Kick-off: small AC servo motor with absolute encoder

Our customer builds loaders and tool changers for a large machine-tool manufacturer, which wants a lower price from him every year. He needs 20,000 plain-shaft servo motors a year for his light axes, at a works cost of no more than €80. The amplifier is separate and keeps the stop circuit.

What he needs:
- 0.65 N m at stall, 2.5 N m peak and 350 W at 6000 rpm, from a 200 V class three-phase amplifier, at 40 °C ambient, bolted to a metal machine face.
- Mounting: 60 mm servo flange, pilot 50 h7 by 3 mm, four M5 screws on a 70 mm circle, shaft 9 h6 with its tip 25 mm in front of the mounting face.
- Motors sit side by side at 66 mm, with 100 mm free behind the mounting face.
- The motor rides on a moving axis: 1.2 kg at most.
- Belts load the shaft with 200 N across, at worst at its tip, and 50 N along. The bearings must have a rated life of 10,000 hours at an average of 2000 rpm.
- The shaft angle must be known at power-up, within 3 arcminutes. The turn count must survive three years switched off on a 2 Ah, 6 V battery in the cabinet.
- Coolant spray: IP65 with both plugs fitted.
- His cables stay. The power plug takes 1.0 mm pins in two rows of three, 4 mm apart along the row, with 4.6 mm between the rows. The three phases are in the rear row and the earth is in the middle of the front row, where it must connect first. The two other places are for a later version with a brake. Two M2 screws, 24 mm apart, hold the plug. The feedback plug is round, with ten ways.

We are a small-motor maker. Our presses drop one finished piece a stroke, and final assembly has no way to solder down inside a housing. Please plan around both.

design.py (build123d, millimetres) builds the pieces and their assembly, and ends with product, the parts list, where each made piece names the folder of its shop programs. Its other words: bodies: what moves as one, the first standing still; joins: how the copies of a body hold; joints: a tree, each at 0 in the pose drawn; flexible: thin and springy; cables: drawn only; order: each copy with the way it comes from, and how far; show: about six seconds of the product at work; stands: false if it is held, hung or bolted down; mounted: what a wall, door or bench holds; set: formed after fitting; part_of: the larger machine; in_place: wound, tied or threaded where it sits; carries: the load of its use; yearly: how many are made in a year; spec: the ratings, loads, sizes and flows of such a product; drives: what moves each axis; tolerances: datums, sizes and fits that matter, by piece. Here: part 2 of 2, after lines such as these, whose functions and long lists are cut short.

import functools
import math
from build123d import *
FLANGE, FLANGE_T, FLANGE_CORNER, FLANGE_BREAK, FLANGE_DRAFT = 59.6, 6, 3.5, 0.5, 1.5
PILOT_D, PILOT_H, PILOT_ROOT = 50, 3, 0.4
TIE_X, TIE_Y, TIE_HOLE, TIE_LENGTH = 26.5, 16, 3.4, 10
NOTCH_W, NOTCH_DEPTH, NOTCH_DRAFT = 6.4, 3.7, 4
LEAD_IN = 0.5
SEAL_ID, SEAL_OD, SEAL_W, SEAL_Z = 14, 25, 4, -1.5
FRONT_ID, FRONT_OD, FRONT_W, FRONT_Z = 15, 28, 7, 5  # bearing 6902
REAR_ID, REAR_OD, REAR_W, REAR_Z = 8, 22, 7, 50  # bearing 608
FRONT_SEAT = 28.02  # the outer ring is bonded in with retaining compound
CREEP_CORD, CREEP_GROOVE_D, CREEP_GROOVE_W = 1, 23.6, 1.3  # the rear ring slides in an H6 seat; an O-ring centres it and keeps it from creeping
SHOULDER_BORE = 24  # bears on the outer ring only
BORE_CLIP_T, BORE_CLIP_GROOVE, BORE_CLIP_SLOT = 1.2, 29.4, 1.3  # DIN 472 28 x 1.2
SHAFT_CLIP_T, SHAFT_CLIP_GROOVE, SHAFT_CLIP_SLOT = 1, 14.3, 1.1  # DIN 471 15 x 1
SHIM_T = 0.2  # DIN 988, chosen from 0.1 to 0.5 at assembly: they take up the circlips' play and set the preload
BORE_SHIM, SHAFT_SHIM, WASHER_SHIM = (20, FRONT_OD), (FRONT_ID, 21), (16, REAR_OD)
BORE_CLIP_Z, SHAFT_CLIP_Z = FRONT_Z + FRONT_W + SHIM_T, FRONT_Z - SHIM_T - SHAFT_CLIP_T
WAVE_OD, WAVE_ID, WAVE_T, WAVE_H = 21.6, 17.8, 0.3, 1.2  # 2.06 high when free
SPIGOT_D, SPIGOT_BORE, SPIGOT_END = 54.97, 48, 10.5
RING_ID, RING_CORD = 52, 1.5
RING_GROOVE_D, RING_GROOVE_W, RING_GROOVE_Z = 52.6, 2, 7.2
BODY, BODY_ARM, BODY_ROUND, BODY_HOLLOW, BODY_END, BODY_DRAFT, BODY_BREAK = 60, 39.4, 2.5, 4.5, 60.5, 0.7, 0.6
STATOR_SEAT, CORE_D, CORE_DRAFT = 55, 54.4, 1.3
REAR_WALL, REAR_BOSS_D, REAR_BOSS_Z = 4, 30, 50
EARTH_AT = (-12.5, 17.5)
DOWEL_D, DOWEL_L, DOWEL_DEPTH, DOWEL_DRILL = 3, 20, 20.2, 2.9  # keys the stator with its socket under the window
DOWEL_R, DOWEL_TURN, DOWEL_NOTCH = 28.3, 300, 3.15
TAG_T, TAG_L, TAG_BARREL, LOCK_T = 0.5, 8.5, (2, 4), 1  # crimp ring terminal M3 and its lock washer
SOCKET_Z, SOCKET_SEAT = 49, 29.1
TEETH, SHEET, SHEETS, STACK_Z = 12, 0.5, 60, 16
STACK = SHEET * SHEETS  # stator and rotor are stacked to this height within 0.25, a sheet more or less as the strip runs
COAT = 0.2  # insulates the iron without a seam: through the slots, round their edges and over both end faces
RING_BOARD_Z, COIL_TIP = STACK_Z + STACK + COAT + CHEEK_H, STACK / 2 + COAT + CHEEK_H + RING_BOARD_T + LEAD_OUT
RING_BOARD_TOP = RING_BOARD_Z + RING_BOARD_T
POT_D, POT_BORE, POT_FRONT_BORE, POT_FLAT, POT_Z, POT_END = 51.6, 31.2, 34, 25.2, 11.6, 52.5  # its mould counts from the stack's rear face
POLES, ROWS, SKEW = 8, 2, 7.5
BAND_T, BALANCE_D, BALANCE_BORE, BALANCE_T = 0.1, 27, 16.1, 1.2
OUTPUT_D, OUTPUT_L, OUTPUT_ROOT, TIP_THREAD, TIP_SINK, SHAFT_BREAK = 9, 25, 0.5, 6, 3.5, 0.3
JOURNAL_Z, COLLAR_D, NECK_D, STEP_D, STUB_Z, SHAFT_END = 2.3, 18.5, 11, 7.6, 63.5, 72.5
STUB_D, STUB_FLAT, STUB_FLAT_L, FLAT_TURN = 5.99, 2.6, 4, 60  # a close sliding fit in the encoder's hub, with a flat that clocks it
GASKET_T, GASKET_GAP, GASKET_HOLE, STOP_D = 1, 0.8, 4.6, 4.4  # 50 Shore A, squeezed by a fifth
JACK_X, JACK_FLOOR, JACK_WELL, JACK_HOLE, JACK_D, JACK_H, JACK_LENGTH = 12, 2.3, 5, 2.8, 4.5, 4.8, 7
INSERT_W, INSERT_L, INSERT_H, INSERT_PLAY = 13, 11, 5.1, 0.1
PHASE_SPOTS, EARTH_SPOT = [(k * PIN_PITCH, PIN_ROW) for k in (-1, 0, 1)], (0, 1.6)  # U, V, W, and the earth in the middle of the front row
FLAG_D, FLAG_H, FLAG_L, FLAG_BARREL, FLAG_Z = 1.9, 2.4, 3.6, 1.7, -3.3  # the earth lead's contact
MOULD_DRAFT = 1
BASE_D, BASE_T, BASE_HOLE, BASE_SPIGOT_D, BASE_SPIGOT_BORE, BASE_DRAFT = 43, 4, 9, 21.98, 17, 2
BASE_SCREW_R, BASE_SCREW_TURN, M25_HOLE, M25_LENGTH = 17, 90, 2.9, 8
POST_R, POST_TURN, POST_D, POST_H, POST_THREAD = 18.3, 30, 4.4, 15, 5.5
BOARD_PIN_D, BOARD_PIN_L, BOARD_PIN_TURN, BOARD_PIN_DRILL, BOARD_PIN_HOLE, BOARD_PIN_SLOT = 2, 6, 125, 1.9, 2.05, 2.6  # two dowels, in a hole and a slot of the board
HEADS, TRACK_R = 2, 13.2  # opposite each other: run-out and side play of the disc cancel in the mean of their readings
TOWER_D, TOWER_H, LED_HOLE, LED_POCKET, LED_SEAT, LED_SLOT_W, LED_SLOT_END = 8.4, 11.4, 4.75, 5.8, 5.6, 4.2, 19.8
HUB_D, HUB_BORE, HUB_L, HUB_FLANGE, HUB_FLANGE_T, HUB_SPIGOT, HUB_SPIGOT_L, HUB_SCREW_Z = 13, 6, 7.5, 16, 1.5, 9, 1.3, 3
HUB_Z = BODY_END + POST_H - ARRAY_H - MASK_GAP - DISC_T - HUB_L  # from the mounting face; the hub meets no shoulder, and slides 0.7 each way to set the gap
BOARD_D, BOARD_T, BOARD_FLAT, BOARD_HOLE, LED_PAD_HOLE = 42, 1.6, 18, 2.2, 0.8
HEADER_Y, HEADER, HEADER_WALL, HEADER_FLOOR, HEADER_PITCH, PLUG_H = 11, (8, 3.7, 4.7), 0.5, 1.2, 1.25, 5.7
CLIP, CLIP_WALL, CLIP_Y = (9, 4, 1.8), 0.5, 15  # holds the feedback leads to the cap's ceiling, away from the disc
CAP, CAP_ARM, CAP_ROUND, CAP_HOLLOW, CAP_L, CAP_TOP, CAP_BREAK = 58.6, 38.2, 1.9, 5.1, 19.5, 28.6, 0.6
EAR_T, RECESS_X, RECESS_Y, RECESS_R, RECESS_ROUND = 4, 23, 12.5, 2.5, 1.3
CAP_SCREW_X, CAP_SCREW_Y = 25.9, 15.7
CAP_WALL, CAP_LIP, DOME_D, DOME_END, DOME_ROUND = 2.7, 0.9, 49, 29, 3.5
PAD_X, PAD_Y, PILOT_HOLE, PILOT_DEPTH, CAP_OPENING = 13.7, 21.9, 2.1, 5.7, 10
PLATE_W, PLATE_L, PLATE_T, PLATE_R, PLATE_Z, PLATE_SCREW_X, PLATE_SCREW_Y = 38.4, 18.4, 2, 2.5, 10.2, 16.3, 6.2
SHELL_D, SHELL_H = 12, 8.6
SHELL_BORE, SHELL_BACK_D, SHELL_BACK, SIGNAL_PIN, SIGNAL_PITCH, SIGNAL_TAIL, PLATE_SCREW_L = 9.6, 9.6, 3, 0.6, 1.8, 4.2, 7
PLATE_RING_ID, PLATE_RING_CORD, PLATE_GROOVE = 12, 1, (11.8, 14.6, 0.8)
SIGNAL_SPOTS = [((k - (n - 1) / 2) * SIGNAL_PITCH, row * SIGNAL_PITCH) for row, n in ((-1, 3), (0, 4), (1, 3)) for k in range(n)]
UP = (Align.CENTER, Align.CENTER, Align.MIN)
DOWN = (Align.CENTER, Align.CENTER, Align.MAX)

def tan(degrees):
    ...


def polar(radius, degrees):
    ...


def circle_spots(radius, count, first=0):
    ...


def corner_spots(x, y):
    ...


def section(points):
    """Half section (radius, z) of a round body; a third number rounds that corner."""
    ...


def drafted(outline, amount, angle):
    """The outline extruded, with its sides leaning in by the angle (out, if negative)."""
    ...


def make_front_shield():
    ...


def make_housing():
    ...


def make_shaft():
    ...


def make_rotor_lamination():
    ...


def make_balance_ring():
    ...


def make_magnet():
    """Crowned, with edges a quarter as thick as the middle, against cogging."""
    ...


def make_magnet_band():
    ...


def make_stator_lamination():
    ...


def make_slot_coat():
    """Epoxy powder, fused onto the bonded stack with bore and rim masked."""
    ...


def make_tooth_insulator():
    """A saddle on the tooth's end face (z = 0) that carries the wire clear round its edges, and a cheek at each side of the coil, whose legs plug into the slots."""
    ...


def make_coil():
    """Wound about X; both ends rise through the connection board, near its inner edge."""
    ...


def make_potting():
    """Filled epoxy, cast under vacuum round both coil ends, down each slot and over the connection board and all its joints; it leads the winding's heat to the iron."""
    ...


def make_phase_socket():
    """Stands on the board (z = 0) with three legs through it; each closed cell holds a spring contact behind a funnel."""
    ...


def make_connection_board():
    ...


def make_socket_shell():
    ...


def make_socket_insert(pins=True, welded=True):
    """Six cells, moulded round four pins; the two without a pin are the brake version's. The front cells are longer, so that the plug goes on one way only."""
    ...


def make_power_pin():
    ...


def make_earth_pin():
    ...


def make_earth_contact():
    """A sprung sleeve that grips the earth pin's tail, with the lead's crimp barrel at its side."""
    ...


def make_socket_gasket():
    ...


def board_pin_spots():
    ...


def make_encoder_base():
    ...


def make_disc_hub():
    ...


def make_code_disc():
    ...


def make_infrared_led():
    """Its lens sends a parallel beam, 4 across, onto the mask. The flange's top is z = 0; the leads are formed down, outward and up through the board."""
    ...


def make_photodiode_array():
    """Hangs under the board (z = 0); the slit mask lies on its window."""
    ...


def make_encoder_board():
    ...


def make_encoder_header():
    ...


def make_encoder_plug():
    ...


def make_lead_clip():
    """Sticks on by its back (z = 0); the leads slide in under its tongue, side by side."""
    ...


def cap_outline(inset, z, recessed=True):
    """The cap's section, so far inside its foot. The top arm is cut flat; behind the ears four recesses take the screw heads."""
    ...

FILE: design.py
@functools.cache
def cap_outside():
    with BuildPart() as cap:
        add(drafted(cap_outline(0, 0, recessed=False), EAR_T, MOULD_DRAFT))
        add(drafted(cap_outline(EAR_T * tan(MOULD_DRAFT), EAR_T), CAP_L - EAR_T, MOULD_DRAFT))
        fillet(cap.faces().sort_by(Axis.Z)[-1].edges(), CAP_BREAK)
        split(bisect_by=Plane.XZ.offset(-CAP_TOP), keep=Keep.TOP)  # seat of the feedback socket
        revolve(section([(0, CAP_L), (DOME_D / 2, CAP_L), (DOME_D / 2 - (DOME_END - CAP_L) * tan(2 * MOULD_DRAFT), DOME_END, DOME_ROUND), (0, DOME_END)]), Axis.Z)
    return cap.part


@functools.cache
def cap_room():
    """All that is hollow in the cap, with the rebate for its gasket."""
    dome, ceiling = DOME_D / 2 - CAP_WALL, CAP_L - CAP_WALL
    with BuildPart() as room:
        add(drafted(cap_outline(CAP_WALL, 0), ceiling, MOULD_DRAFT))
        with BuildSketch(Plane.XY.offset(GASKET_GAP), mode=Mode.PRIVATE) as corners:  # solid corners under the feedback socket's screws
            with Locations(*corner_spots(PAD_X + FLANGE_T, PAD_Y + FLANGE_T)[:2]):
                RectangleRounded(2 * FLANGE_T, 2 * FLANGE_T, 1.5)
        add(drafted(corners.sketch, ceiling, -MOULD_DRAFT / 2), mode=Mode.SUBTRACT)
        extrude(cap_outline(CAP_LIP, 0), GASKET_GAP)
        revolve(section([(0, ceiling), (dome, ceiling), (dome - (DOME_END - CAP_L) * tan(2 * MOULD_DRAFT), DOME_END - CAP_WALL, DOME_ROUND - CAP_WALL),
                         (0, DOME_END - CAP_WALL)]), Axis.Z)
    return room.part


def cap_top_holes():
    """Opening and pilot holes for the feedback socket, formed by one slide."""
    with BuildPart() as holes:
        seat = Plane((0, CAP_TOP, PLATE_Z), (1, 0, 0), (0, 1, 0))
        with BuildSketch(seat, mode=Mode.PRIVATE) as opening:
            Circle(CAP_OPENING / 2)
        add(drafted(opening.sketch, -CAP_WALL - 1, MOULD_DRAFT))
        with BuildSketch(seat, mode=Mode.PRIVATE) as pilots:
            with Locations(*corner_spots(PLATE_SCREW_X, PLATE_SCREW_Y)):
                Circle(PILOT_HOLE / 2)
        add(drafted(pilots.sketch, -PILOT_DEPTH, MOULD_DRAFT / 2))
    return holes.part


def make_encoder_cap():
    with BuildPart() as cap:
        add(cap_outside())
        add(cap_room(), mode=Mode.SUBTRACT)
        add(cap_top_holes(), mode=Mode.SUBTRACT)
        with BuildSketch(mode=Mode.PRIVATE) as ears:
            with Locations(*corner_spots(CAP_SCREW_X, CAP_SCREW_Y)):
                Circle(M25_HOLE / 2 + EAR_T * tan(MOULD_DRAFT))
        add(drafted(ears.sketch, EAR_T, MOULD_DRAFT), mode=Mode.SUBTRACT)
    return cap.part


def make_cap_gasket():
    with BuildPart() as gasket:
        extrude(cap_outline(CAP_LIP + INSERT_PLAY, 0), GASKET_T)
        Hole(BASE_D / 2 + 2 * INSERT_PLAY)
    return gasket.part


def make_feedback_socket():
    inner, outer, deep = PLATE_GROOVE
    with BuildPart() as socket:
        with BuildSketch():
            RectangleRounded(PLATE_W, PLATE_L, PLATE_R)
            with Locations(*corner_spots(PLATE_SCREW_X, PLATE_SCREW_Y)):
                Circle(JACK_HOLE / 2, mode=Mode.SUBTRACT)
        extrude(amount=PLATE_T)
        revolve(section([(0, -SHELL_BACK), (SHELL_BACK_D / 2, -SHELL_BACK), (SHELL_BACK_D / 2, 0), (SHELL_D / 2, PLATE_T), (SHELL_D / 2, SHELL_H, 0.4), (SHELL_BORE / 2, SHELL_H),
                         (SHELL_BORE / 2, PLATE_T), (0, PLATE_T)]), Axis.Z)
        revolve(section([(inner / 2, 0), (outer / 2, 0), (outer / 2, deep), (inner / 2, deep)]), Axis.Z, mode=Mode.SUBTRACT)
        with Locations((0, SHELL_BORE / 2, PLATE_T)):  # key
            Box(SIGNAL_PITCH, SIGNAL_PITCH, SHELL_H - PLATE_T - 1, align=UP)
        with Locations(*[(x, y, -SIGNAL_TAIL) for x, y in SIGNAL_SPOTS]):
            Cylinder(SIGNAL_PIN / 2, SIGNAL_TAIL + SHELL_H - PLATE_T, align=UP)
    return socket.part


# ================================================================ standard parts
def shank(d, length):
    tip = 0.12 * d
    return [(0, -length), (d / 2 - tip, -length), (d / 2, tip - length), (d / 2, 0)]


def make_cap_screw(d, length):
    """ISO 4762."""
    head, key = {2.5: (4.5, 2), 3: (5.5, 2.5)}[d]
    with BuildPart() as screw:
        revolve(section([*shank(d, length), (head / 2, 0), (head / 2, d, 0.1 * d), (0, d)]), Axis.Z)
        with BuildSketch(Plane.XY.offset(d)):
            RegularPolygon(key / 2, 6, major_radius=False, rotation=30)
        extrude(amount=-0.55 * d, mode=Mode.SUBTRACT)
    return screw.part


def make_pan_screw(d, length):
    """ISO 7045."""
    head, high = {2: (4, 1.6), 2.5: (5, 2.1)}[d]
    with BuildPart() as screw:
        revolve(section([*shank(d, length), (head / 2, 0), (head / 2, high, 0.6 * high), (0, high)]), Axis.Z)
        with BuildSketch(Plane.XY.offset(high)):
            Rectangle(d, d / 4)
            Rectangle(d / 4, d)
        extrude(amount=-0.6 * high, mode=Mode.SUBTRACT)
    return screw.part


def make_button_screw():
    """ISO 7380 M3 x 5; its low head clears the potting."""
    with BuildPart() as screw:
        with BuildSketch(Plane.XZ):
            with BuildLine():
                Polyline((1.15, 1.65), (0, 1.65), *shank(3, 5), (2.85, 0), (2.85, 0.25))
                RadiusArc((2.85, 0.25), (1.15, 1.65), -3.5)
            make_face()
        revolve(axis=Axis.Z)
        with BuildSketch(Plane.XY.offset(1.65)):
            RegularPolygon(2 / 2, 6, major_radius=False)
        extrude(amount=-1.05, mode=Mode.SUBTRACT)
    return screw.part


def make_lock_washer():
    """DIN 7980 M3, pressed flat."""
    with BuildPart() as washer:
        Cylinder(5.6 / 2, LOCK_T, align=UP)
        Hole(3.6 / 2)
        with Locations(Location((5.6 / 2, 0, LOCK_T / 2), (30, 0, 0))):
            Box(5.6 / 2, 0.2, 4 * LOCK_T, mode=Mode.SUBTRACT)
    return washer.part


def make_dowel(d, length):
    """ISO 2338."""
    with BuildPart() as dowel:
        Cylinder(d / 2, length, align=UP)
        chamfer(dowel.edges().filter_by(GeomType.CIRCLE), 0.1 * d)
    return dowel.part


def make_shim(bore, outside):
    """DIN 988: the hole is over its size, and the rim under."""
    with BuildPart() as shim:
        Cylinder((outside - 0.2) / 2, SHIM_T, align=UP)
        Hole((bore + 0.06) / 2)
    return shim.part


def make_set_screw():
    """ISO 4026 M3 x 3."""
    with BuildPart() as screw:
        revolve(section([*shank(3, 3), (0, 0)]), Axis.Z)
        with BuildSketch():
            RegularPolygon(1.5 / 2, 6, major_radius=False)
        extrude(amount=-1.2, mode=Mode.SUBTRACT)
    return screw.part


def make_jack_screw():
    """M2.5 below; its slotted head is tapped M2 for the plug's screw."""
    with BuildPart() as screw:
        revolve(section([*shank(2.5, JACK_LENGTH), (JACK_D / 2, 0), (JACK_D / 2, JACK_H), (1, JACK_H), (1, 1), (0, 1)]), Axis.Z)
        with Locations((0, 0, JACK_H)):
            Box(JACK_D, 0.6, 0.7, align=DOWN, mode=Mode.SUBTRACT)
    return screw.part


def make_inner_ring(bore, rim, width):
    with BuildPart() as ring:
        Cylinder(rim / 2, width, align=UP)
        Hole(bore / 2)
        with Locations((0, 0, width / 2)):  # raceway
            Torus(rim / 2 + width / 6, width / 4 + 0.02, mode=Mode.SUBTRACT)
    return ring.part


def make_outer_ring(rim, land, outside, width):
    with BuildPart() as ring:
        revolve(section([(rim / 2 + 0.1, 0.3), (land / 2, 0.3), (land / 2, 0), (outside / 2, 0), (outside / 2, width), (land / 2, width), (land / 2, width - 0.3),
                         (rim / 2 + 0.1, width - 0.3)]), Axis.Z)
        with Locations((0, 0, width / 2)):
            Torus(rim / 2 + width / 6, width / 4)
    return ring.part


def make_lip_seal():
    """Air side at z = 0, with a dust lip and a sprung main lip."""
    r, outer, w = SEAL_ID / 2, SEAL_OD / 2, SEAL_W
    face = [(r, 0.1), (r + 0.7, 0.5), (r + 1.3, 0.5), (r + 1.6, 0.2), (r + 3.3, 0.2), (r + 3.5, 0.5), (r + 3.8, 0.5), (r + 4, 0), (r + 4.6, 0), (r + 4.8, 0.2), (outer - 0.3, 0.2)]
    back = [(outer, 0.6), (outer, w - 0.3), (outer - 0.3, w), (outer - 1.2, w), (outer - 1.2, 1.6), (r + 1.7, 1.6), (r + 1.5, 2.2), (r + 2.2, 2.5), (r + 2.2, 3.3), (r + 1.6, 3.7),
            (r + 0.8, 3.7), (r, 2.8), (r + 0.8, 1.2), (r, 0.5)]
    with BuildPart() as seal:
        revolve(section(face + back), Axis.Z)
    return seal.part


def make_o_ring(bore, cord):
    with BuildPart() as ring:
        Torus((bore + cord) / 2, cord / 2)
    return ring.part


def make_bore_circlip():
    outer, lug, back, hole, gap = BORE_CLIP_GROOVE / 2, 4.8, 2.9, 2, 5.4
    reach, across = outer - lug + hole, gap / 2 + hole
    turn = math.asin(across / reach)
    with BuildPart() as ring:
        with BuildSketch() as flat:
            Circle(outer + back)
            with Locations((0, -0.2 * back)):
                Circle(outer - 0.8 * back, mode=Mode.SUBTRACT)
            with Locations(Location((0, 0, 0), (0, 0, math.degrees(turn)))):
                with Locations((-gap / 4, -outer)):
                    Rectangle(2 * hole + gap / 2, 2 * lug)
            mirror(about=Plane.YZ)
            Circle(outer, mode=Mode.INTERSECT)
            Rectangle(gap, 2 * outer, align=(Align.CENTER, Align.MAX), mode=Mode.SUBTRACT)
            fillet(flat.vertices(), 0.2 * back)
            with Locations(*[(side * across, -reach * math.cos(turn)) for side in (-1, 1)]):
                Circle(hole / 2, mode=Mode.SUBTRACT)
        extrude(amount=BORE_CLIP_T)
    return ring.part


def make_shaft_circlip():
    inner, lug, back, hole, wide, gap = SHAFT_CLIP_GROOVE / 2, 3.6, 2.2, 1.7, 3.4, 3.3
    across = (gap + wide) / 2
    with BuildPart() as ring:
        with BuildSketch() as flat:
            with Locations((0, 0.2 * back)):
                Circle(inner + 0.8 * back)
            with Locations((-across, -0.6 * inner), (across, -0.6 * inner)):
                Rectangle(wide, inner + lug, align=(Align.CENTER, Align.MAX))
            Circle(inner + lug, mode=Mode.INTERSECT)
            Circle(inner, mode=Mode.SUBTRACT)
            Rectangle(gap, inner + 2 * lug, align=(Align.CENTER, Align.MAX), mode=Mode.SUBTRACT)
            fillet(flat.vertices(), 0.15 * back)
            down = math.sqrt((inner + lug - hole) ** 2 - across**2)
            with Locations((-across, -down), (across, -down)):
                Circle(hole / 2, mode=Mode.SUBTRACT)
        extrude(amount=SHAFT_CLIP_T)
    return ring.part


def wave_edge(radius):
    rise = (WAVE_H - WAVE_T) / 2
    return Edge.make_spline([(*polar(radius, a), rise + polar(rise, 3 * a)[0]) for a in range(0, 360, 10)], periodic=True)


def make_wave_washer():
    with BuildPart() as washer:
        extrude(Face.make_surface_from_curves(wave_edge(WAVE_ID / 2), wave_edge(WAVE_OD / 2)), amount=WAVE_T, dir=(0, 0, 1))
    return washer.part


def make_earth_terminal():
    """Bare crimp ring terminal M3; its barrel is drawn shut on the lead."""
    barrel, grip = TAG_BARREL
    with BuildPart() as terminal:
        with BuildSketch():
            Circle(5.5 / 2)
            Rectangle(TAG_L, barrel - TAG_T, align=(Align.MIN, Align.CENTER))
            Circle(3.2 / 2, mode=Mode.SUBTRACT)
        extrude(amount=TAG_T)
        with BuildSketch(Plane.YZ.offset(TAG_L)), Locations((0, barrel / 2 + TAG_T / 5)):
            Circle(barrel / 2)
        extrude(amount=-grip)
    return terminal.part


# ================================================================ places
AXIS_HEIGHT = BODY / 2
MOTOR = Plane((0, 0, AXIS_HEIGHT), x_dir=(-1, 0, 0), z_dir=(0, 1, 0)).location
SOCKET = Plane((0, SOCKET_SEAT + GASKET_GAP, SOCKET_Z), (1, 0, 0), (0, 1, 0)).location
PLATE = Plane((0, CAP_TOP, BODY_END + PLATE_Z), (1, 0, 0), (0, 1, 0)).location
FORWARD = Rot(180, 0, 0)
WALL_Z, BOARD_Z, SQUEEZE = BODY_END - REAR_WALL, BODY_END + POST_H, (GASKET_T - GASKET_GAP) / 2
CEILING_Z, HEAD_TURNS = BODY_END + DOME_END - CAP_WALL, [360 * k / HEADS for k in range(HEADS)]


def at(z, spot=(0, 0), turn=0):
    return MOTOR * Pos(*spot, z) * Rot(0, 0, turn)


if __name__ == "__main__":
    stator_sheet, rotor_sheet, insulator, coil = make_stator_lamination(), make_rotor_lamination(), make_tooth_insulator(), make_coil()
    magnet, balance_ring, pin, jack_screw = make_magnet(), make_balance_ring(), make_power_pin(), make_jack_screw()
    tie_screw, small_screw = make_cap_screw(3, TIE_LENGTH), make_cap_screw(2.5, M25_LENGTH)
    board_screw, plate_screw = make_pan_screw(2, 6), make_pan_screw(2.5, PLATE_SCREW_L)
    led, array, board_pin = make_infrared_led(), make_photodiode_array(), make_dowel(BOARD_PIN_D, BOARD_PIN_L)
    teeth = [360 * k / TEETH for k in range(TEETH)]
    assembly = Compound(children=[
        MOTOR * make_housing(),  # Housing-1
        MOTOR * make_front_shield(),  # Front shield-1
        *[at(NOTCH_DEPTH, spot) * FORWARD * tie_screw for spot in corner_spots(TIE_X, TIE_Y)],  # Tie screw, thread lock
        at(SEAL_Z) * make_lip_seal(),  # Lip seal-1
        at(RING_GROOVE_Z + RING_GROOVE_W / 2) * make_o_ring(RING_ID, RING_CORD),  # Shield O-ring-1
        at(FRONT_Z) * make_outer_ring(19.2, 23.4, FRONT_OD, FRONT_W),  # Front bearing outer ring-1
        at(FRONT_Z) * make_inner_ring(FRONT_ID, 19.2, FRONT_W),  # Front bearing inner ring-1
        at(FRONT_Z + FRONT_W) * make_shim(*BORE_SHIM),  # Bore shim-1
        at(BORE_CLIP_Z) * make_bore_circlip(),  # Bore circlip-1
        at(FRONT_Z - SHIM_T) * make_shim(*SHAFT_SHIM),  # Shaft shim-1
        at(SHAFT_CLIP_Z) * make_shaft_circlip(),  # Shaft circlip-1
        at(REAR_Z) * make_outer_ring(12.5, 17.6, REAR_OD, REAR_W),  # Rear bearing outer ring-1
        at(REAR_Z) * make_inner_ring(REAR_ID, 12.5, REAR_W),  # Rear bearing inner ring-1
        at(REAR_Z + REAR_W / 2) * make_o_ring(REAR_OD, CREEP_CORD),  # Bearing O-ring-1
        at(REAR_Z + REAR_W) * make_wave_washer(),  # Wave washer-1
        at(REAR_Z + REAR_W + WAVE_H) * make_shim(*WASHER_SHIM),  # Preload shim-1
        at(0, turn=FLAT_TURN) * make_shaft(),  # Shaft-1
        *[at(z) * balance_ring for z in (STACK_Z - BALANCE_T, STACK_Z + STACK)],  # Balance ring
        *[at(STACK_Z + k * SHEET, turn=(SKEW - 90) * (k * ROWS // SHEETS)) * rotor_sheet for k in range(SHEETS)],  # Rotor lamination
        *[at(STACK_Z + row * STACK / ROWS, turn=SKEW * row + 360 * k / POLES) * magnet for row in range(ROWS) for k in range(POLES)],  # Rotor magnet
        at(STACK_Z) * make_magnet_band(),  # Rotor band-1
        *[at(STACK_Z + k * SHEET) * stator_sheet for k in range(SHEETS)],  # Stator lamination
        at(BODY_END - DOWEL_DEPTH, polar(DOWEL_R, DOWEL_TURN)) * make_dowel(DOWEL_D, DOWEL_L),  # Stator dowel-1
        at(STACK_Z) * make_slot_coat(),  # Slot coat-1
        *[at(z, turn=a) * way * insulator for z, way in ((STACK_Z - COAT, FORWARD), (STACK_Z + STACK + COAT, Location())) for a in teeth],  # Tooth insulator
        *[at(STACK_Z + STACK / 2, turn=a) * coil for a in teeth],  # Stator coil
        at(STACK_Z) * make_potting(),  # Potting resin-1
        at(RING_BOARD_Z) * make_connection_board(),  # Connection board-1
        at(RING_BOARD_TOP) * make_phase_socket(),  # Phase socket-1
        at(WALL_Z, EARTH_AT) * FORWARD * make_earth_terminal(),  # Earth terminal-1
        at(WALL_Z - TAG_T, EARTH_AT) * FORWARD * make_lock_washer(),  # Earth lock washer-1
        at(WALL_Z - TAG_T - LOCK_T, EARTH_AT) * FORWARD * make_button_screw(),  # Earth screw-1
        MOTOR * SOCKET * Pos(0, 0, SQUEEZE - GASKET_T) * make_socket_gasket(),  # Socket gasket-1
        MOTOR * SOCKET * make_socket_shell(),  # Socket shell-1
        MOTOR * SOCKET * make_socket_insert(),  # Socket insert-1
        *[MOTOR * SOCKET * Pos(*spot) * pin for spot in PHASE_SPOTS],  # Power pin
        MOTOR * SOCKET * Pos(*EARTH_SPOT) * make_earth_pin(),  # Earth pin-1
        MOTOR * SOCKET * Pos(*EARTH_SPOT, FLAG_Z) * make_earth_contact(),  # Earth contact-1
        *[MOTOR * SOCKET * Pos(x, 0, JACK_FLOOR) * jack_screw for x in (-JACK_X, JACK_X)],  # Jack screw
        at(BODY_END) * make_encoder_base(),  # Encoder base-1
        *[at(BODY_END + BASE_T, spot) * small_screw for spot in circle_spots(BASE_SCREW_R, 3, BASE_SCREW_TURN)],  # Base screw, thread lock
        *[at(BODY_END + LED_SEAT, polar(TRACK_R, a), a) * led for a in HEAD_TURNS],  # Infrared LED
        *[at(BOARD_Z + BOARD_T - BOARD_PIN_L, spot) * board_pin for spot in board_pin_spots()],  # Board dowel
        at(HUB_Z, turn=FLAT_TURN) * make_disc_hub(),  # Disc hub-1
        at(HUB_Z + HUB_SCREW_Z, polar(STUB_FLAT + 3, FLAT_TURN), FLAT_TURN) * Rot(0, 90, 0) * make_set_screw(),  # Hub set screw, thread lock-1
        at(HUB_Z + HUB_L) * make_code_disc(),  # Encoder disc-1
        at(BOARD_Z) * make_encoder_board(),  # Encoder board-1
        *[at(BOARD_Z, polar(TRACK_R, a), a) * array for a in HEAD_TURNS],  # Photodiode array
        at(BOARD_Z + BOARD_T, (0, HEADER_Y)) * make_encoder_header(),  # Encoder header-1
        at(BOARD_Z + BOARD_T, (0, HEADER_Y)) * make_encoder_plug(),  # Encoder plug-1
        *[at(BOARD_Z + BOARD_T, spot) * board_screw for spot in circle_spots(POST_R, 3, POST_TURN)],  # Board screw, thread lock
        at(BODY_END - SQUEEZE) * make_cap_gasket(),  # Cap gasket-1
        at(BODY_END) * make_encoder_cap(),  # Encoder cap-1
        at(CEILING_Z, (0, CLIP_Y)) * make_lead_clip(),  # Lead clip-1
        *[at(BODY_END + EAR_T, spot) * small_screw for spot in corner_spots(CAP_SCREW_X, CAP_SCREW_Y)],  # Cap screw, thread lock
        MOTOR * PLATE * make_feedback_socket(),  # Feedback socket-1
        MOTOR * PLATE * Pos(0, 0, PLATE_GROOVE[2] / 2) * make_o_ring(PLATE_RING_ID, PLATE_RING_CORD),  # Feedback O-ring-1
        *[MOTOR * PLATE * Pos(*spot, PLATE_T) * plate_screw for spot in corner_spots(PLATE_SCREW_X, PLATE_SCREW_Y)],  # Feedback screw
    ])


# ================================================================ product
def copies(name, count):
    return [f"{name}-{k + 1}" for k in range(count)]


def world(point):
    return [round(v, 3) for v in (-point[0], point[2], point[1] + AXIS_HEIGHT)]


def lead(d, colour, *points):
    """A wire inside the motor through (place, heading) pairs."""
    return {"d": d, "finish": f"{colour} plastic", "through": [["stator", world(p), [-way[0], way[2], way[1]]] for p, way in points]}


def thread(d, pitch, start, end, male=False):
    return {"male": male, "d": d, "pitch": pitch, "from": list(start), "to": list(end)}


def on_arc(radius, angle, z, way=1):
    return (*polar(radius, angle), z), (*polar(way, angle + 90), 0)


def earth_lead():
    """From its contact under the insert round the phases' sleeves, and in a loop behind the potting to its terminal: slack to draw the contact 20 out of the window."""
    y, z, bend, lane = SOCKET_SEAT + GASKET_GAP + FLAG_Z, SOCKET_Z - EARTH_SPOT[1], 3.4, POT_END + 1.7
    x, outer, inner = FLAG_L + bend, 24.2, 24.2 - 2 * bend
    return lead(EARTH_WIRE, "green", ((FLAG_L, y, z), (1, 0, 0)), ((x, y, z + bend), (0, 0, 1)), ((x, y - bend, lane), (0, -1, 0)), ((x + bend, y - 2 * bend, lane), (1, 0, 0)),
                on_arc(outer, 42, lane, -1), ((*polar(outer - bend, 32), lane), (*polar(-1, 32), 0)), on_arc(inner, 42, lane), on_arc(inner, 70, lane + 0.5),
                ((EARTH_AT[0] + TAG_L, EARTH_AT[1], WALL_Z - TAG_BARREL[0] / 2), (-1, 0, 0)))


def signal_lead(k, colour):
    """From its pin in the feedback socket over the board's flat to the clip, and in a loop behind the board into the plug: 60 are free, to hold the cap aside."""
    (x, row), lane, top = [SIGNAL_SPOTS[n] for n in (3, 4, 1, 5, 6)][k], (k - 2) * HEADER_PITCH, BOARD_Z + BOARD_T + PLUG_H
    z, y, high, bend = BODY_END + PLATE_Z - row, BOARD_FLAT + 1.5, CEILING_Z - CLIP[2] / 2, 2.2
    return lead(SIGNAL_WIRE, colour, ((x, CAP_TOP - SIGNAL_TAIL, z), (0, -1, 0)), ((lane, y, z + 4.9), (0, 0, 1)), ((lane, y, high - bend), (0, 0, 1)),
                ((lane, y - bend, high), (0, -1, 0)), ((lane, LOOP_Y + bend, high), (0, -1, 0)), ((lane, LOOP_Y, high - bend), (0, 0, -1)),
                ((lane, LOOP_Y + bend, high - 2 * bend), (0, 1, 0)), ((lane, HEADER_Y - bend, top + bend), (0, 1, 0)), ((lane, HEADER_Y, top), (0, 0, -1)))


EARTH_WIRE, SIGNAL_WIRE, LOOP_Y = 1.1, 0.7, -17  # ETFE, 0.35 and 0.08 mm2
FRONT, REAR, ABOVE = [0, -1, 0], [0, 1, 0], [0, 0, 1]
STATOR_SHEETS, ROTOR_SHEETS = copies("Stator lamination", SHEETS), copies("Rotor lamination", SHEETS)
INSULATORS, COILS, MAGNETS = copies("Tooth insulator", 2 * TEETH), copies("Stator coil", TEETH), copies("Rotor magnet", ROWS * POLES)
POWER_PINS, LEDS, ARRAYS, BOARD_DOWELS = copies("Power pin", 3), copies("Infrared LED", HEADS), copies("Photodiode array", HEADS), copies("Board dowel", 2)
ROW_SHEETS = [ROTOR_SHEETS[row * SHEETS // ROWS:(row + 1) * SHEETS // ROWS] for row in range(ROWS)]


def put(names, way, travel):
    return {"put": names if isinstance(names, list) else [names], "from": way, "travel": travel}


def outward(degrees):
    return [round(v, 4) for v in (-polar(1, degrees)[0], 0, polar(1, degrees)[1])]


product = {
    "name": "AC servo motor, 60 mm flange, 350 W, 6000 rpm, with absolute encoder",
    "yearly": 20000,
    "pieces": {
        "Housing": {"folder": "housing", "material": "aluminium A380", "finish": "#303134 paint"},
        "Front shield": {"folder": "front_shield", "material": "aluminium A380", "finish": "aluminium"},  # black paint on its edges, turned bright on face and pilot
        "Shaft": {"folder": "shaft", "material": "steel C45", "finish": "bright steel"},
        "Stator lamination": {"folder": "stator_lamination", "material": "electrical steel M400-50A", "finish": "grey steel"},
        "Rotor lamination": {"folder": "rotor_lamination", "material": "electrical steel M400-50A", "finish": "grey steel"},
        "Balance ring": {"folder": "balance_ring", "material": "brass C260", "finish": "brass"},
        "Tooth insulator": {"folder": "tooth_insulator", "material": "PBT-GF30 V0", "finish": "#e8e4d4 plastic"},
        "Stator coil": {"folder": "stator_coil", "material": "copper", "finish": "copper", "flexible": True},
        "Connection board": {"folder": "connection_board", "material": "FR4", "finish": "green"},
        "Socket shell": {"folder": "socket_shell", "material": "PBT-GF30 V0", "finish": "black plastic"},
        "Socket insert": {"folder": "socket_insert", "material": "PBT-GF30 V0", "finish": "#d9d4b0 plastic", "set": True},
        "Power pin": {"folder": "power_pin", "material": "brass C260", "finish": "gold"},
        "Earth pin": {"folder": "earth_pin", "material": "brass C260", "finish": "gold"},
        "Socket gasket": {"folder": "socket_gasket", "material": "rubber NBR", "finish": "black rubber"},
        "Encoder base": {"folder": "encoder_base", "material": "aluminium A380", "finish": "aluminium"},
        "Disc hub": {"folder": "disc_hub", "material": "brass C360", "finish": "brass"},
        "Encoder board": {"folder": "encoder_board", "material": "FR4", "finish": "green"},
        "Cap gasket": {"folder": "cap_gasket", "material": "rubber NBR", "finish": "black rubber"},
        "Encoder cap": {"folder": "encoder_cap", "material": "PBT-GF30 V0", "finish": "#ea606c plastic"},

        "Rotor magnet": {"bought": "sintered neodymium arc magnet N42UH, crowned, 15 x 9 x 2.6", "material": "neodymium", "finish": "nickel", "grams": 2.2},
        "Potting resin": {"bought": "two-part epoxy potting resin, alumina filled, class F", "material": "epoxy resin", "finish": "#3a3530 plastic", "grams": 40},
        "Slot coat": {"bought": "insulating epoxy resin powder for stator slots, class F, 30 kV/mm", "material": "epoxy resin", "finish": "#3f6f9f plastic", "grams": 4},
        "Phase socket": {"bought": "side-entry board socket for 1 mm pins, 3 ways at 4 mm, closed for potting, 250 V 8 A", "material": "PPS", "finish": "black plastic", "grams": 0.5},
        "Rotor band": {"bought": "glass-fibre banding tape 0.1, epoxy impregnated", "material": "glass fibre", "finish": "#d8c890 plastic", "grams": 0.5},
        "Front bearing outer ring": {"bought": "BEARING 6902"},
        "Front bearing inner ring": {"bought": "BEARING 6902"},
        "Rear bearing outer ring": {"bought": "BEARING 608"},
        "Rear bearing inner ring": {"bought": "BEARING 608"},
        "Bore circlip": {"bought": "bore circlip DIN 472 28 x 1.2, groove 29.4 x 1.3", "material": "spring steel", "finish": "blackened spring steel", "grams": 1.8},
        "Shaft circlip": {"bought": "shaft circlip DIN 471 15 x 1, groove 14.3 x 1.1", "material": "spring steel", "finish": "blackened spring steel", "grams": 0.7},
        "Wave washer": {"bought": "wave spring washer for bearing 608, 21.6 x 17.8 x 0.3, 30 N", "material": "spring steel", "finish": "bright steel", "grams": 0.3, "flexible": True},
        **{name: {"bought": f"shim ring {bore} x {outside} x {SHIM_T}, steel, DIN 988", "material": "steel strip, cold rolled", "finish": "steel", "grams": grams}
           for name, (bore, outside), grams in (("Bore shim", BORE_SHIM, 0.5), ("Shaft shim", SHAFT_SHIM, 0.3), ("Preload shim", WASHER_SHIM, 0.3))},
        "Stator dowel": {"bought": "ISO2338 3x20"},
        "Board dowel": {"bought": "ISO2338 2x6"},
        "Lip seal": {"bought": "rotary shaft seal 14 x 25 x 4, type AS, fkm", "material": "rubber FKM", "finish": "black rubber", "grams": 2.5},
        "Shield O-ring": {"bought": "ORING 52x1.5"},
        "Bearing O-ring": {"bought": "ORING 22x1", "material": "rubber FKM"},
        "Feedback O-ring": {"bought": "ORING 12x1"},
        "Tie screw, thread lock": {"bought": "ISO4762 M3x10", "finish": "blackened steel"},
        "Base screw, thread lock": {"bought": "ISO4762 M2.5x8", "finish": "blackened steel"},
        "Cap screw, thread lock": {"bought": "ISO4762 M2.5x8", "finish": "blackened steel"},
        "Board screw, thread lock": {"bought": "ISO7045 M2x6"},
        "Earth screw": {"bought": "ISO7380 M3x5", "finish": "zinc steel"},
        "Earth lock washer": {"bought": "spring lock washer M3, DIN 7980, square section, 3.1 x 5.6 x 1", "material": "zinc steel", "finish": "zinc steel", "grams": 0.1},
        "Hub set screw, thread lock": {"bought": "ISO4026 M3x3"},
        "Feedback screw": {"bought": "thread-forming pan screw for plastics 2.5 x 7", "material": "steel", "finish": "blackened steel", "grams": 0.5,
                           "threads": [thread(2.5, -1.1, (0, 0, 0), (0, 0, -PLATE_SCREW_L), male=True)]},
        "Jack screw": {"bought": "slotted jack screw M2.5 x 7, head tapped M2, thread coated to lock and seal", "material": "brass", "finish": "nickel", "grams": 0.8,
                       "threads": [thread(2.5, 0.45, (0, 0, 0), (0, 0, -JACK_LENGTH), male=True), thread(2, 0.4, (0, 0, JACK_H), (0, 0, 1))]},
        "Earth terminal": {"bought": "bare crimp ring terminal M3, 0.25 to 0.5 mm2", "material": "brass, tinned", "finish": "tinned", "grams": 0.2},
        "Earth contact": {"bought": "crimp flag socket contact for a 1 mm pin, 0.25 to 0.5 mm2, 8 A", "material": "phosphor bronze", "finish": "gold", "grams": 0.1},
        "Lead clip": {"bought": "self-adhesive clip for flat cable, 9 x 4, 120 C", "material": "nylon", "finish": "white plastic", "grams": 0.1},
        "Encoder disc": {"bought": "chrome-on-glass absolute encoder code disc 31 x 9.2 x 1, 512 lines", "material": "glass", "finish": "clear", "grams": 1.7},
        "Infrared LED": {"bought": "encoder infrared LED 850 nm 20 mA with collimating lens, +-2 degrees, TO-46 with isolated case, leads formed", "material": "steel and glass", "finish": "nickel", "grams": 0.4},
        "Photodiode array": {"bought": "encoder photodiode array chip with slit mask, 3.3 V, QFN 5 x 5", "material": "epoxy", "finish": "black plastic", "grams": 0.1},
        "Encoder header": {"bought": "keyed board connector 1.25 pitch, 5 ways, 1 A, header", "material": "nylon", "finish": "#efe9d8 plastic", "grams": 0.2},
        "Encoder plug": {"bought": "keyed board connector 1.25 pitch, 5 ways, 1 A, crimp plug", "material": "nylon", "finish": "white plastic", "grams": 0.1},
        "Feedback socket": {"bought": "flanged round signal connector, 10 pins, IP67, 3 A", "material": "PBT", "finish": "black plastic", "grams": 4},
    },
    "bodies": {
        "stator": ["Housing-1"],
        "rotor": ["Shaft-1", *ROTOR_SHEETS, *MAGNETS, "Rotor band-1", *copies("Balance ring", 2), "Front bearing inner ring-1", "Rear bearing inner ring-1", "Shaft shim-1", "Shaft circlip-1",
                  "Disc hub-1", "Hub set screw, thread lock-1", "Encoder disc-1"],
    },
    "joins": [
        *[[a, b, "glue"] for stack in (STATOR_SHEETS, *ROW_SHEETS) for a, b in zip(stack, stack[1:])],  # the bonding varnish that the strip is sold with
        *[[sheet, "Housing-1", "glue"] for sheet in STATOR_SHEETS],  # heat-conducting epoxy for 180 C, cured at 80 C; the stack seats on a shoulder and is keyed by its dowel
        ["Stator dowel-1", "Housing-1", "press"],
        ["Slot coat-1", STATOR_SHEETS[0], "glue"],  # and to all other sheets
        *[[name, "Slot coat-1", "glue"] for name in INSULATORS],  # by the potting resin, which also bonds them to the coils
        *[[name, COILS[k % TEETH], "glue"] for k, name in enumerate(INSULATORS)],
        *[[name, "Connection board-1", "solder"] for name in (*COILS, "Phase socket-1")],
        *[[name, "Shaft-1", "press"] for name in (*ROTOR_SHEETS, "Front bearing inner ring-1", "Rear bearing inner ring-1")],  # the rings' light fit is in the tolerances
        ["Balance ring-1", ROTOR_SHEETS[0], "glue"],
        ["Balance ring-2", ROTOR_SHEETS[-1], "glue"],
        *[[name, ROW_SHEETS[k // POLES][SHEETS // ROWS // 2], "glue"] for k, name in enumerate(MAGNETS)],  # each is bonded to all sheets of its row
        *[[name, "Rotor band-1", "glue"] for name in MAGNETS],
        ["Potting resin-1", "Slot coat-1", "glue"],  # and to the coils and the insulators
        ["Potting resin-1", "Connection board-1", "glue"],
        ["Front bearing outer ring-1", "Front shield-1", "glue"],  # against creep; shoulder and circlip take the thrust
        ["Bore circlip-1", "Front shield-1", "snap"],
        ["Shaft circlip-1", "Shaft-1", "snap"],
        ["Lip seal-1", "Front shield-1", "press"],  # its rubber rim is sold 0.2 over the bore and drawn as fitted
        *[["Socket insert-1", name, "overmould"] for name in (*POWER_PINS, "Earth pin-1")],
        ["Socket insert-1", "Socket shell-1", "weld"],  # ultrasonic, a shear joint all round the block; the horn drives the flange home on the shell's ledge
        ["Earth contact-1", "Earth pin-1", "press"],  # a spring contact, which the potting under it keeps from sliding off
        ["Encoder disc-1", "Disc hub-1", "glue"],
        *[[name, "Encoder base-1", "glue"] for name in LEDS],
        *[[name, "Encoder base-1", "press"] for name in BOARD_DOWELS],
        *[[name, "Encoder board-1", "solder"] for name in (*LEDS, *ARRAYS)],
        ["Lead clip-1", "Encoder cap-1", "glue"],
        ["Encoder header-1", "Encoder board-1", "solder"],
        ["Encoder plug-1", "Encoder header-1", "press"],  # a friction lock that is pulled by hand
    ],
    "joints": [{"name": "shaft", "type": "hinge", "on": "stator", "moves": "rotor", "at": world((0, 0, FRONT_Z + FRONT_W / 2)), "axis": FRONT}],
    # All twelve coils and sixteen magnets drive it; 0.65 N m holds at low speed, and 0.56 at 6000 rpm
    "drives": [{"joint": "shaft", "by": ["Stator coil-1", "Rotor magnet-1"], "rated": 0.65, "peak": 2.5, "speed": 36000, "brake": False}],
    # Power: the amplifier's three phases (200 V class, 3.1 A rms, 12 A peak) come in by the power socket, whose pins U, V, W plug straight into the socket on the
    #   connection board; that joins four coils a phase in star (0.21 N m/A, 1 ohm), and lies wholly in the resin.
    #   The leading pin earths the housing by a lead, crimped at both ends, to a terminal under its own screw.
    #   The separate amplifier holds the fuses, the overload cut-out and the stop circuit; there is no brake.
    # Encoder: 5 V, 0.1 A and a 6 V battery line from the amplifier come in by the feedback socket, and five leads take them and the RS-485 pair to the board's plug.
    #   The board makes 3.3 V for its controller and line driver. On the battery it draws about 60 uA.
    "cables": [
        earth_lead(),
        *[signal_lead(k, colour) for k, colour in enumerate(("red", "black", "orange", "blue", "white"))],
    ],
    "order": [
        # The socket's legs lie under its body, so it is reflowed into the bare board, with paste dosed into the holes to leave the underside flush.
        {"group": "connection board", "steps": [{"put": ["Connection board-1"]}, put("Phase socket-1", REAR, 5)]},
        {"group": "stator", "steps": [
            {"put": STATOR_SHEETS[:1]}, *[put(name, REAR, 5) for name in STATOR_SHEETS[1:]],
            {"put": ["Slot coat-1"], "in_place": "poured"},  # in a fluid bed
            put(INSULATORS[:TEETH], FRONT, 10), put(INSULATORS[TEETH:], REAR, 10),
            *[{"put": [name], "in_place": "wound"} for name in COILS], put("@connection board", REAR, 10),
            {"put": ["Potting resin-1"], "in_place": "poured"}]},
        *[{"group": f"rotor stack {row + 1}", "steps": [{"put": stack[:1]}, *[put(name, REAR, 5) for name in stack[1:]]]} for row, stack in enumerate(ROW_SHEETS)],
        {"group": "rotor", "steps": [
            {"put": ["Shaft-1"]}, put("Balance ring-1", REAR, 60),
            *[put(f"@rotor stack {row + 1}", REAR, 60) for row in range(ROWS)],  # the press holds the shaft by its flat and the stacks by their holes
            *[put(name, outward(a), 10) for name, a in zip(MAGNETS, [SKEW * row + 360 * k / POLES for row in range(ROWS) for k in range(POLES)])],
            put("Balance ring-2", REAR, 30), {"put": ["Rotor band-1"], "in_place": "wound"},
            # Once the rotor is balanced, the rear bearing is pressed on by its inner ring, with the shaft's collar on the anvil.
            put(["Rear bearing outer ring-1", "Rear bearing inner ring-1"], REAR, 25)]},
        # A sleeve through the seal's bore backs the front bearing's inner ring while the shaft is pressed in.
        {"group": "front end", "steps": [
            {"put": ["Front shield-1"]}, put(["Front bearing outer ring-1", "Front bearing inner ring-1"], REAR, 15), put("Bore shim-1", REAR, 10), put("Bore circlip-1", REAR, 10),
            put("Shield O-ring-1", REAR, 10), put("@rotor", REAR, 45), put("Shaft shim-1", FRONT, 35), put("Shaft circlip-1", FRONT, 35)]},
        # The insert is moulded round its pins, not pushed over them
        {"group": "power socket", "steps": [{"put": [*POWER_PINS, "Earth pin-1"]}, put("Socket insert-1", ABOVE, 12), put("Socket shell-1", ABOVE, 10),
                                            put("Earth contact-1", [0, 0, -1], 8)]},
        {"group": "encoder base", "steps": [{"put": ["Encoder base-1"]}, put(LEDS, FRONT, 25), put(BOARD_DOWELS, REAR, 8)]},
        # On a mandrel with the stub's flat, the disc's track is centred under a camera within 0.005 before its glue is cured by light.
        {"group": "disc", "steps": [{"put": ["Disc hub-1"]}, put("Encoder disc-1", REAR, 5)]},
        {"group": "board", "steps": [{"put": ["Encoder board-1"]}, put(ARRAYS, FRONT, 5), put("Encoder header-1", REAR, 5)]},
        {"group": "cap", "steps": [{"put": ["Encoder cap-1"]}, put("Feedback O-ring-1", ABOVE, 5), put("Feedback socket-1", ABOVE, 10), put(copies("Feedback screw", 4), ABOVE, 10),
                                   put("Lead clip-1", FRONT, 30)]},
        # The earth lead is laid out through the window while the housing is empty.
        {"put": ["Housing-1"]}, put("Bearing O-ring-1", REAR, 10),
        put("Earth terminal-1", FRONT, 55), put("Earth lock washer-1", FRONT, 55), put("Earth screw-1", FRONT, 60),
        # The stator slides in cold, on a mandrel that centres its bore on the rear bearing's seat, and turns freely until the dowel is in; then the epoxy is cured.
        put("@stator", FRONT, 50), put("Stator dowel-1", REAR, 25),
        put("@front end", FRONT, 70), put(copies("Tie screw, thread lock", 4), FRONT, 15),
        put("Socket gasket-1", ABOVE, 5), put("@power socket", ABOVE, 15), put(copies("Jack screw", 2), ABOVE, 15),
        put("Wave washer-1", REAR, 20), put("Preload shim-1", REAR, 20), put("@encoder base", REAR, 20), put(copies("Base screw, thread lock", 3), REAR, 25),
        put("@disc", REAR, 15), put("@board", REAR, 10), put(copies("Board screw, thread lock", 3), REAR, 10),
        # The hub is slid back until the disc meets feelers of MASK_GAP on both masks, and is locked there.
        # Direct current from U to V then holds the rotor, and the controller stores that angle as the commutation zero.
        put("Hub set screw, thread lock-1", outward(FLAT_TURN), 25),
        # The plug goes in while the cap is held aside on its leads.
        put("Cap gasket-1", REAR, 25), put("Encoder plug-1", REAR, 8), put("@cap", REAR, 30), put(copies("Cap screw, thread lock", 4), REAR, 30),
        put("Lip seal-1", FRONT, 30),
    ],
    "tolerances": {
        # The shield is gauged from the flange's rear face and the spigot. The bearing's shoulder places the rotor; the shim takes up where the circlip's groove falls.
        "Front shield": {"datums": [[0, (SPIGOT_D + FLANGE) / 4, FLANGE_T], [0, SPIGOT_D / 2, SPIGOT_END - 2 * LEAD_IN]], "features": [
            {"at": [0, PILOT_D / 2, -PILOT_H / 2], "size": "h7", "position": 0.04}, {"at": [0, FRONT_SEAT / 2, FRONT_Z + FRONT_W / 2], "size": "JS7", "position": 0.02},
            {"at": [0, SPIGOT_D / 2, SPIGOT_END - 2 * LEAD_IN], "size": "h7"}, {"at": [0, (SHOULDER_BORE + FRONT_SEAT) / 4, FRONT_Z], "place": 0.05}]},
        "Housing": {"features": [{"at": [STATOR_SEAT / 2, 0, STACK_Z], "size": "H7"}, {"at": [REAR_OD / 2, 0, REAR_Z + REAR_W / 4], "size": "H6", "position": 0.02}]},
        "Shaft": {"features": [{"at": [0, OUTPUT_D / 2, -OUTPUT_L / 2], "size": "h6", "ra": 0.8}, {"at": [0, SEAL_ID / 2, 0], "size": "h8", "ra": 0.4},
                               {"at": [0, FRONT_ID / 2, FRONT_Z + FRONT_W / 2], "size": "js5"}, {"at": [0, REAR_ID / 2, REAR_Z + REAR_W / 2], "size": "js5"},
                               {"at": [0, STUB_D / 2, SHAFT_END - 1], "size": [0, 0.005], "position": 0.01}]},
        "Disc hub": {"features": [{"at": [0, HUB_BORE / 2, HUB_L - 1], "size": "H6"}]},
    },
    "show": [{"move": {"shaft": 180}, "seconds": 1}, {"move": {"shaft": -180}, "seconds": 1.5}, {"move": {"shaft": 1440}, "seconds": 3.5, "steady": True}],
    "carries": [{"on": ["Shaft-1"], "newtons": 200}],
    "stands": False,
    "mounted": ["Front shield-1"],
    "part_of": "machine tool or loader axis",
    "spec": {
        "size": [BODY, OUTPUT_L + BODY_END + DOME_END, None], "grams": 1000, "volts": 200, "watts": 350, "ip": 65, "rpm": 6000, "ambient": 40,  # IP65 with both plugs fitted
        "mates": [["Front shield-1", "PCD 70"]],
        "loads": [{"on": "Shaft-1", "newtons": 50, "way": REAR, "at": world((0, 0, -OUTPUT_L))}, {"joint": "shaft", "newton_metres": 2.5}],
    },
}
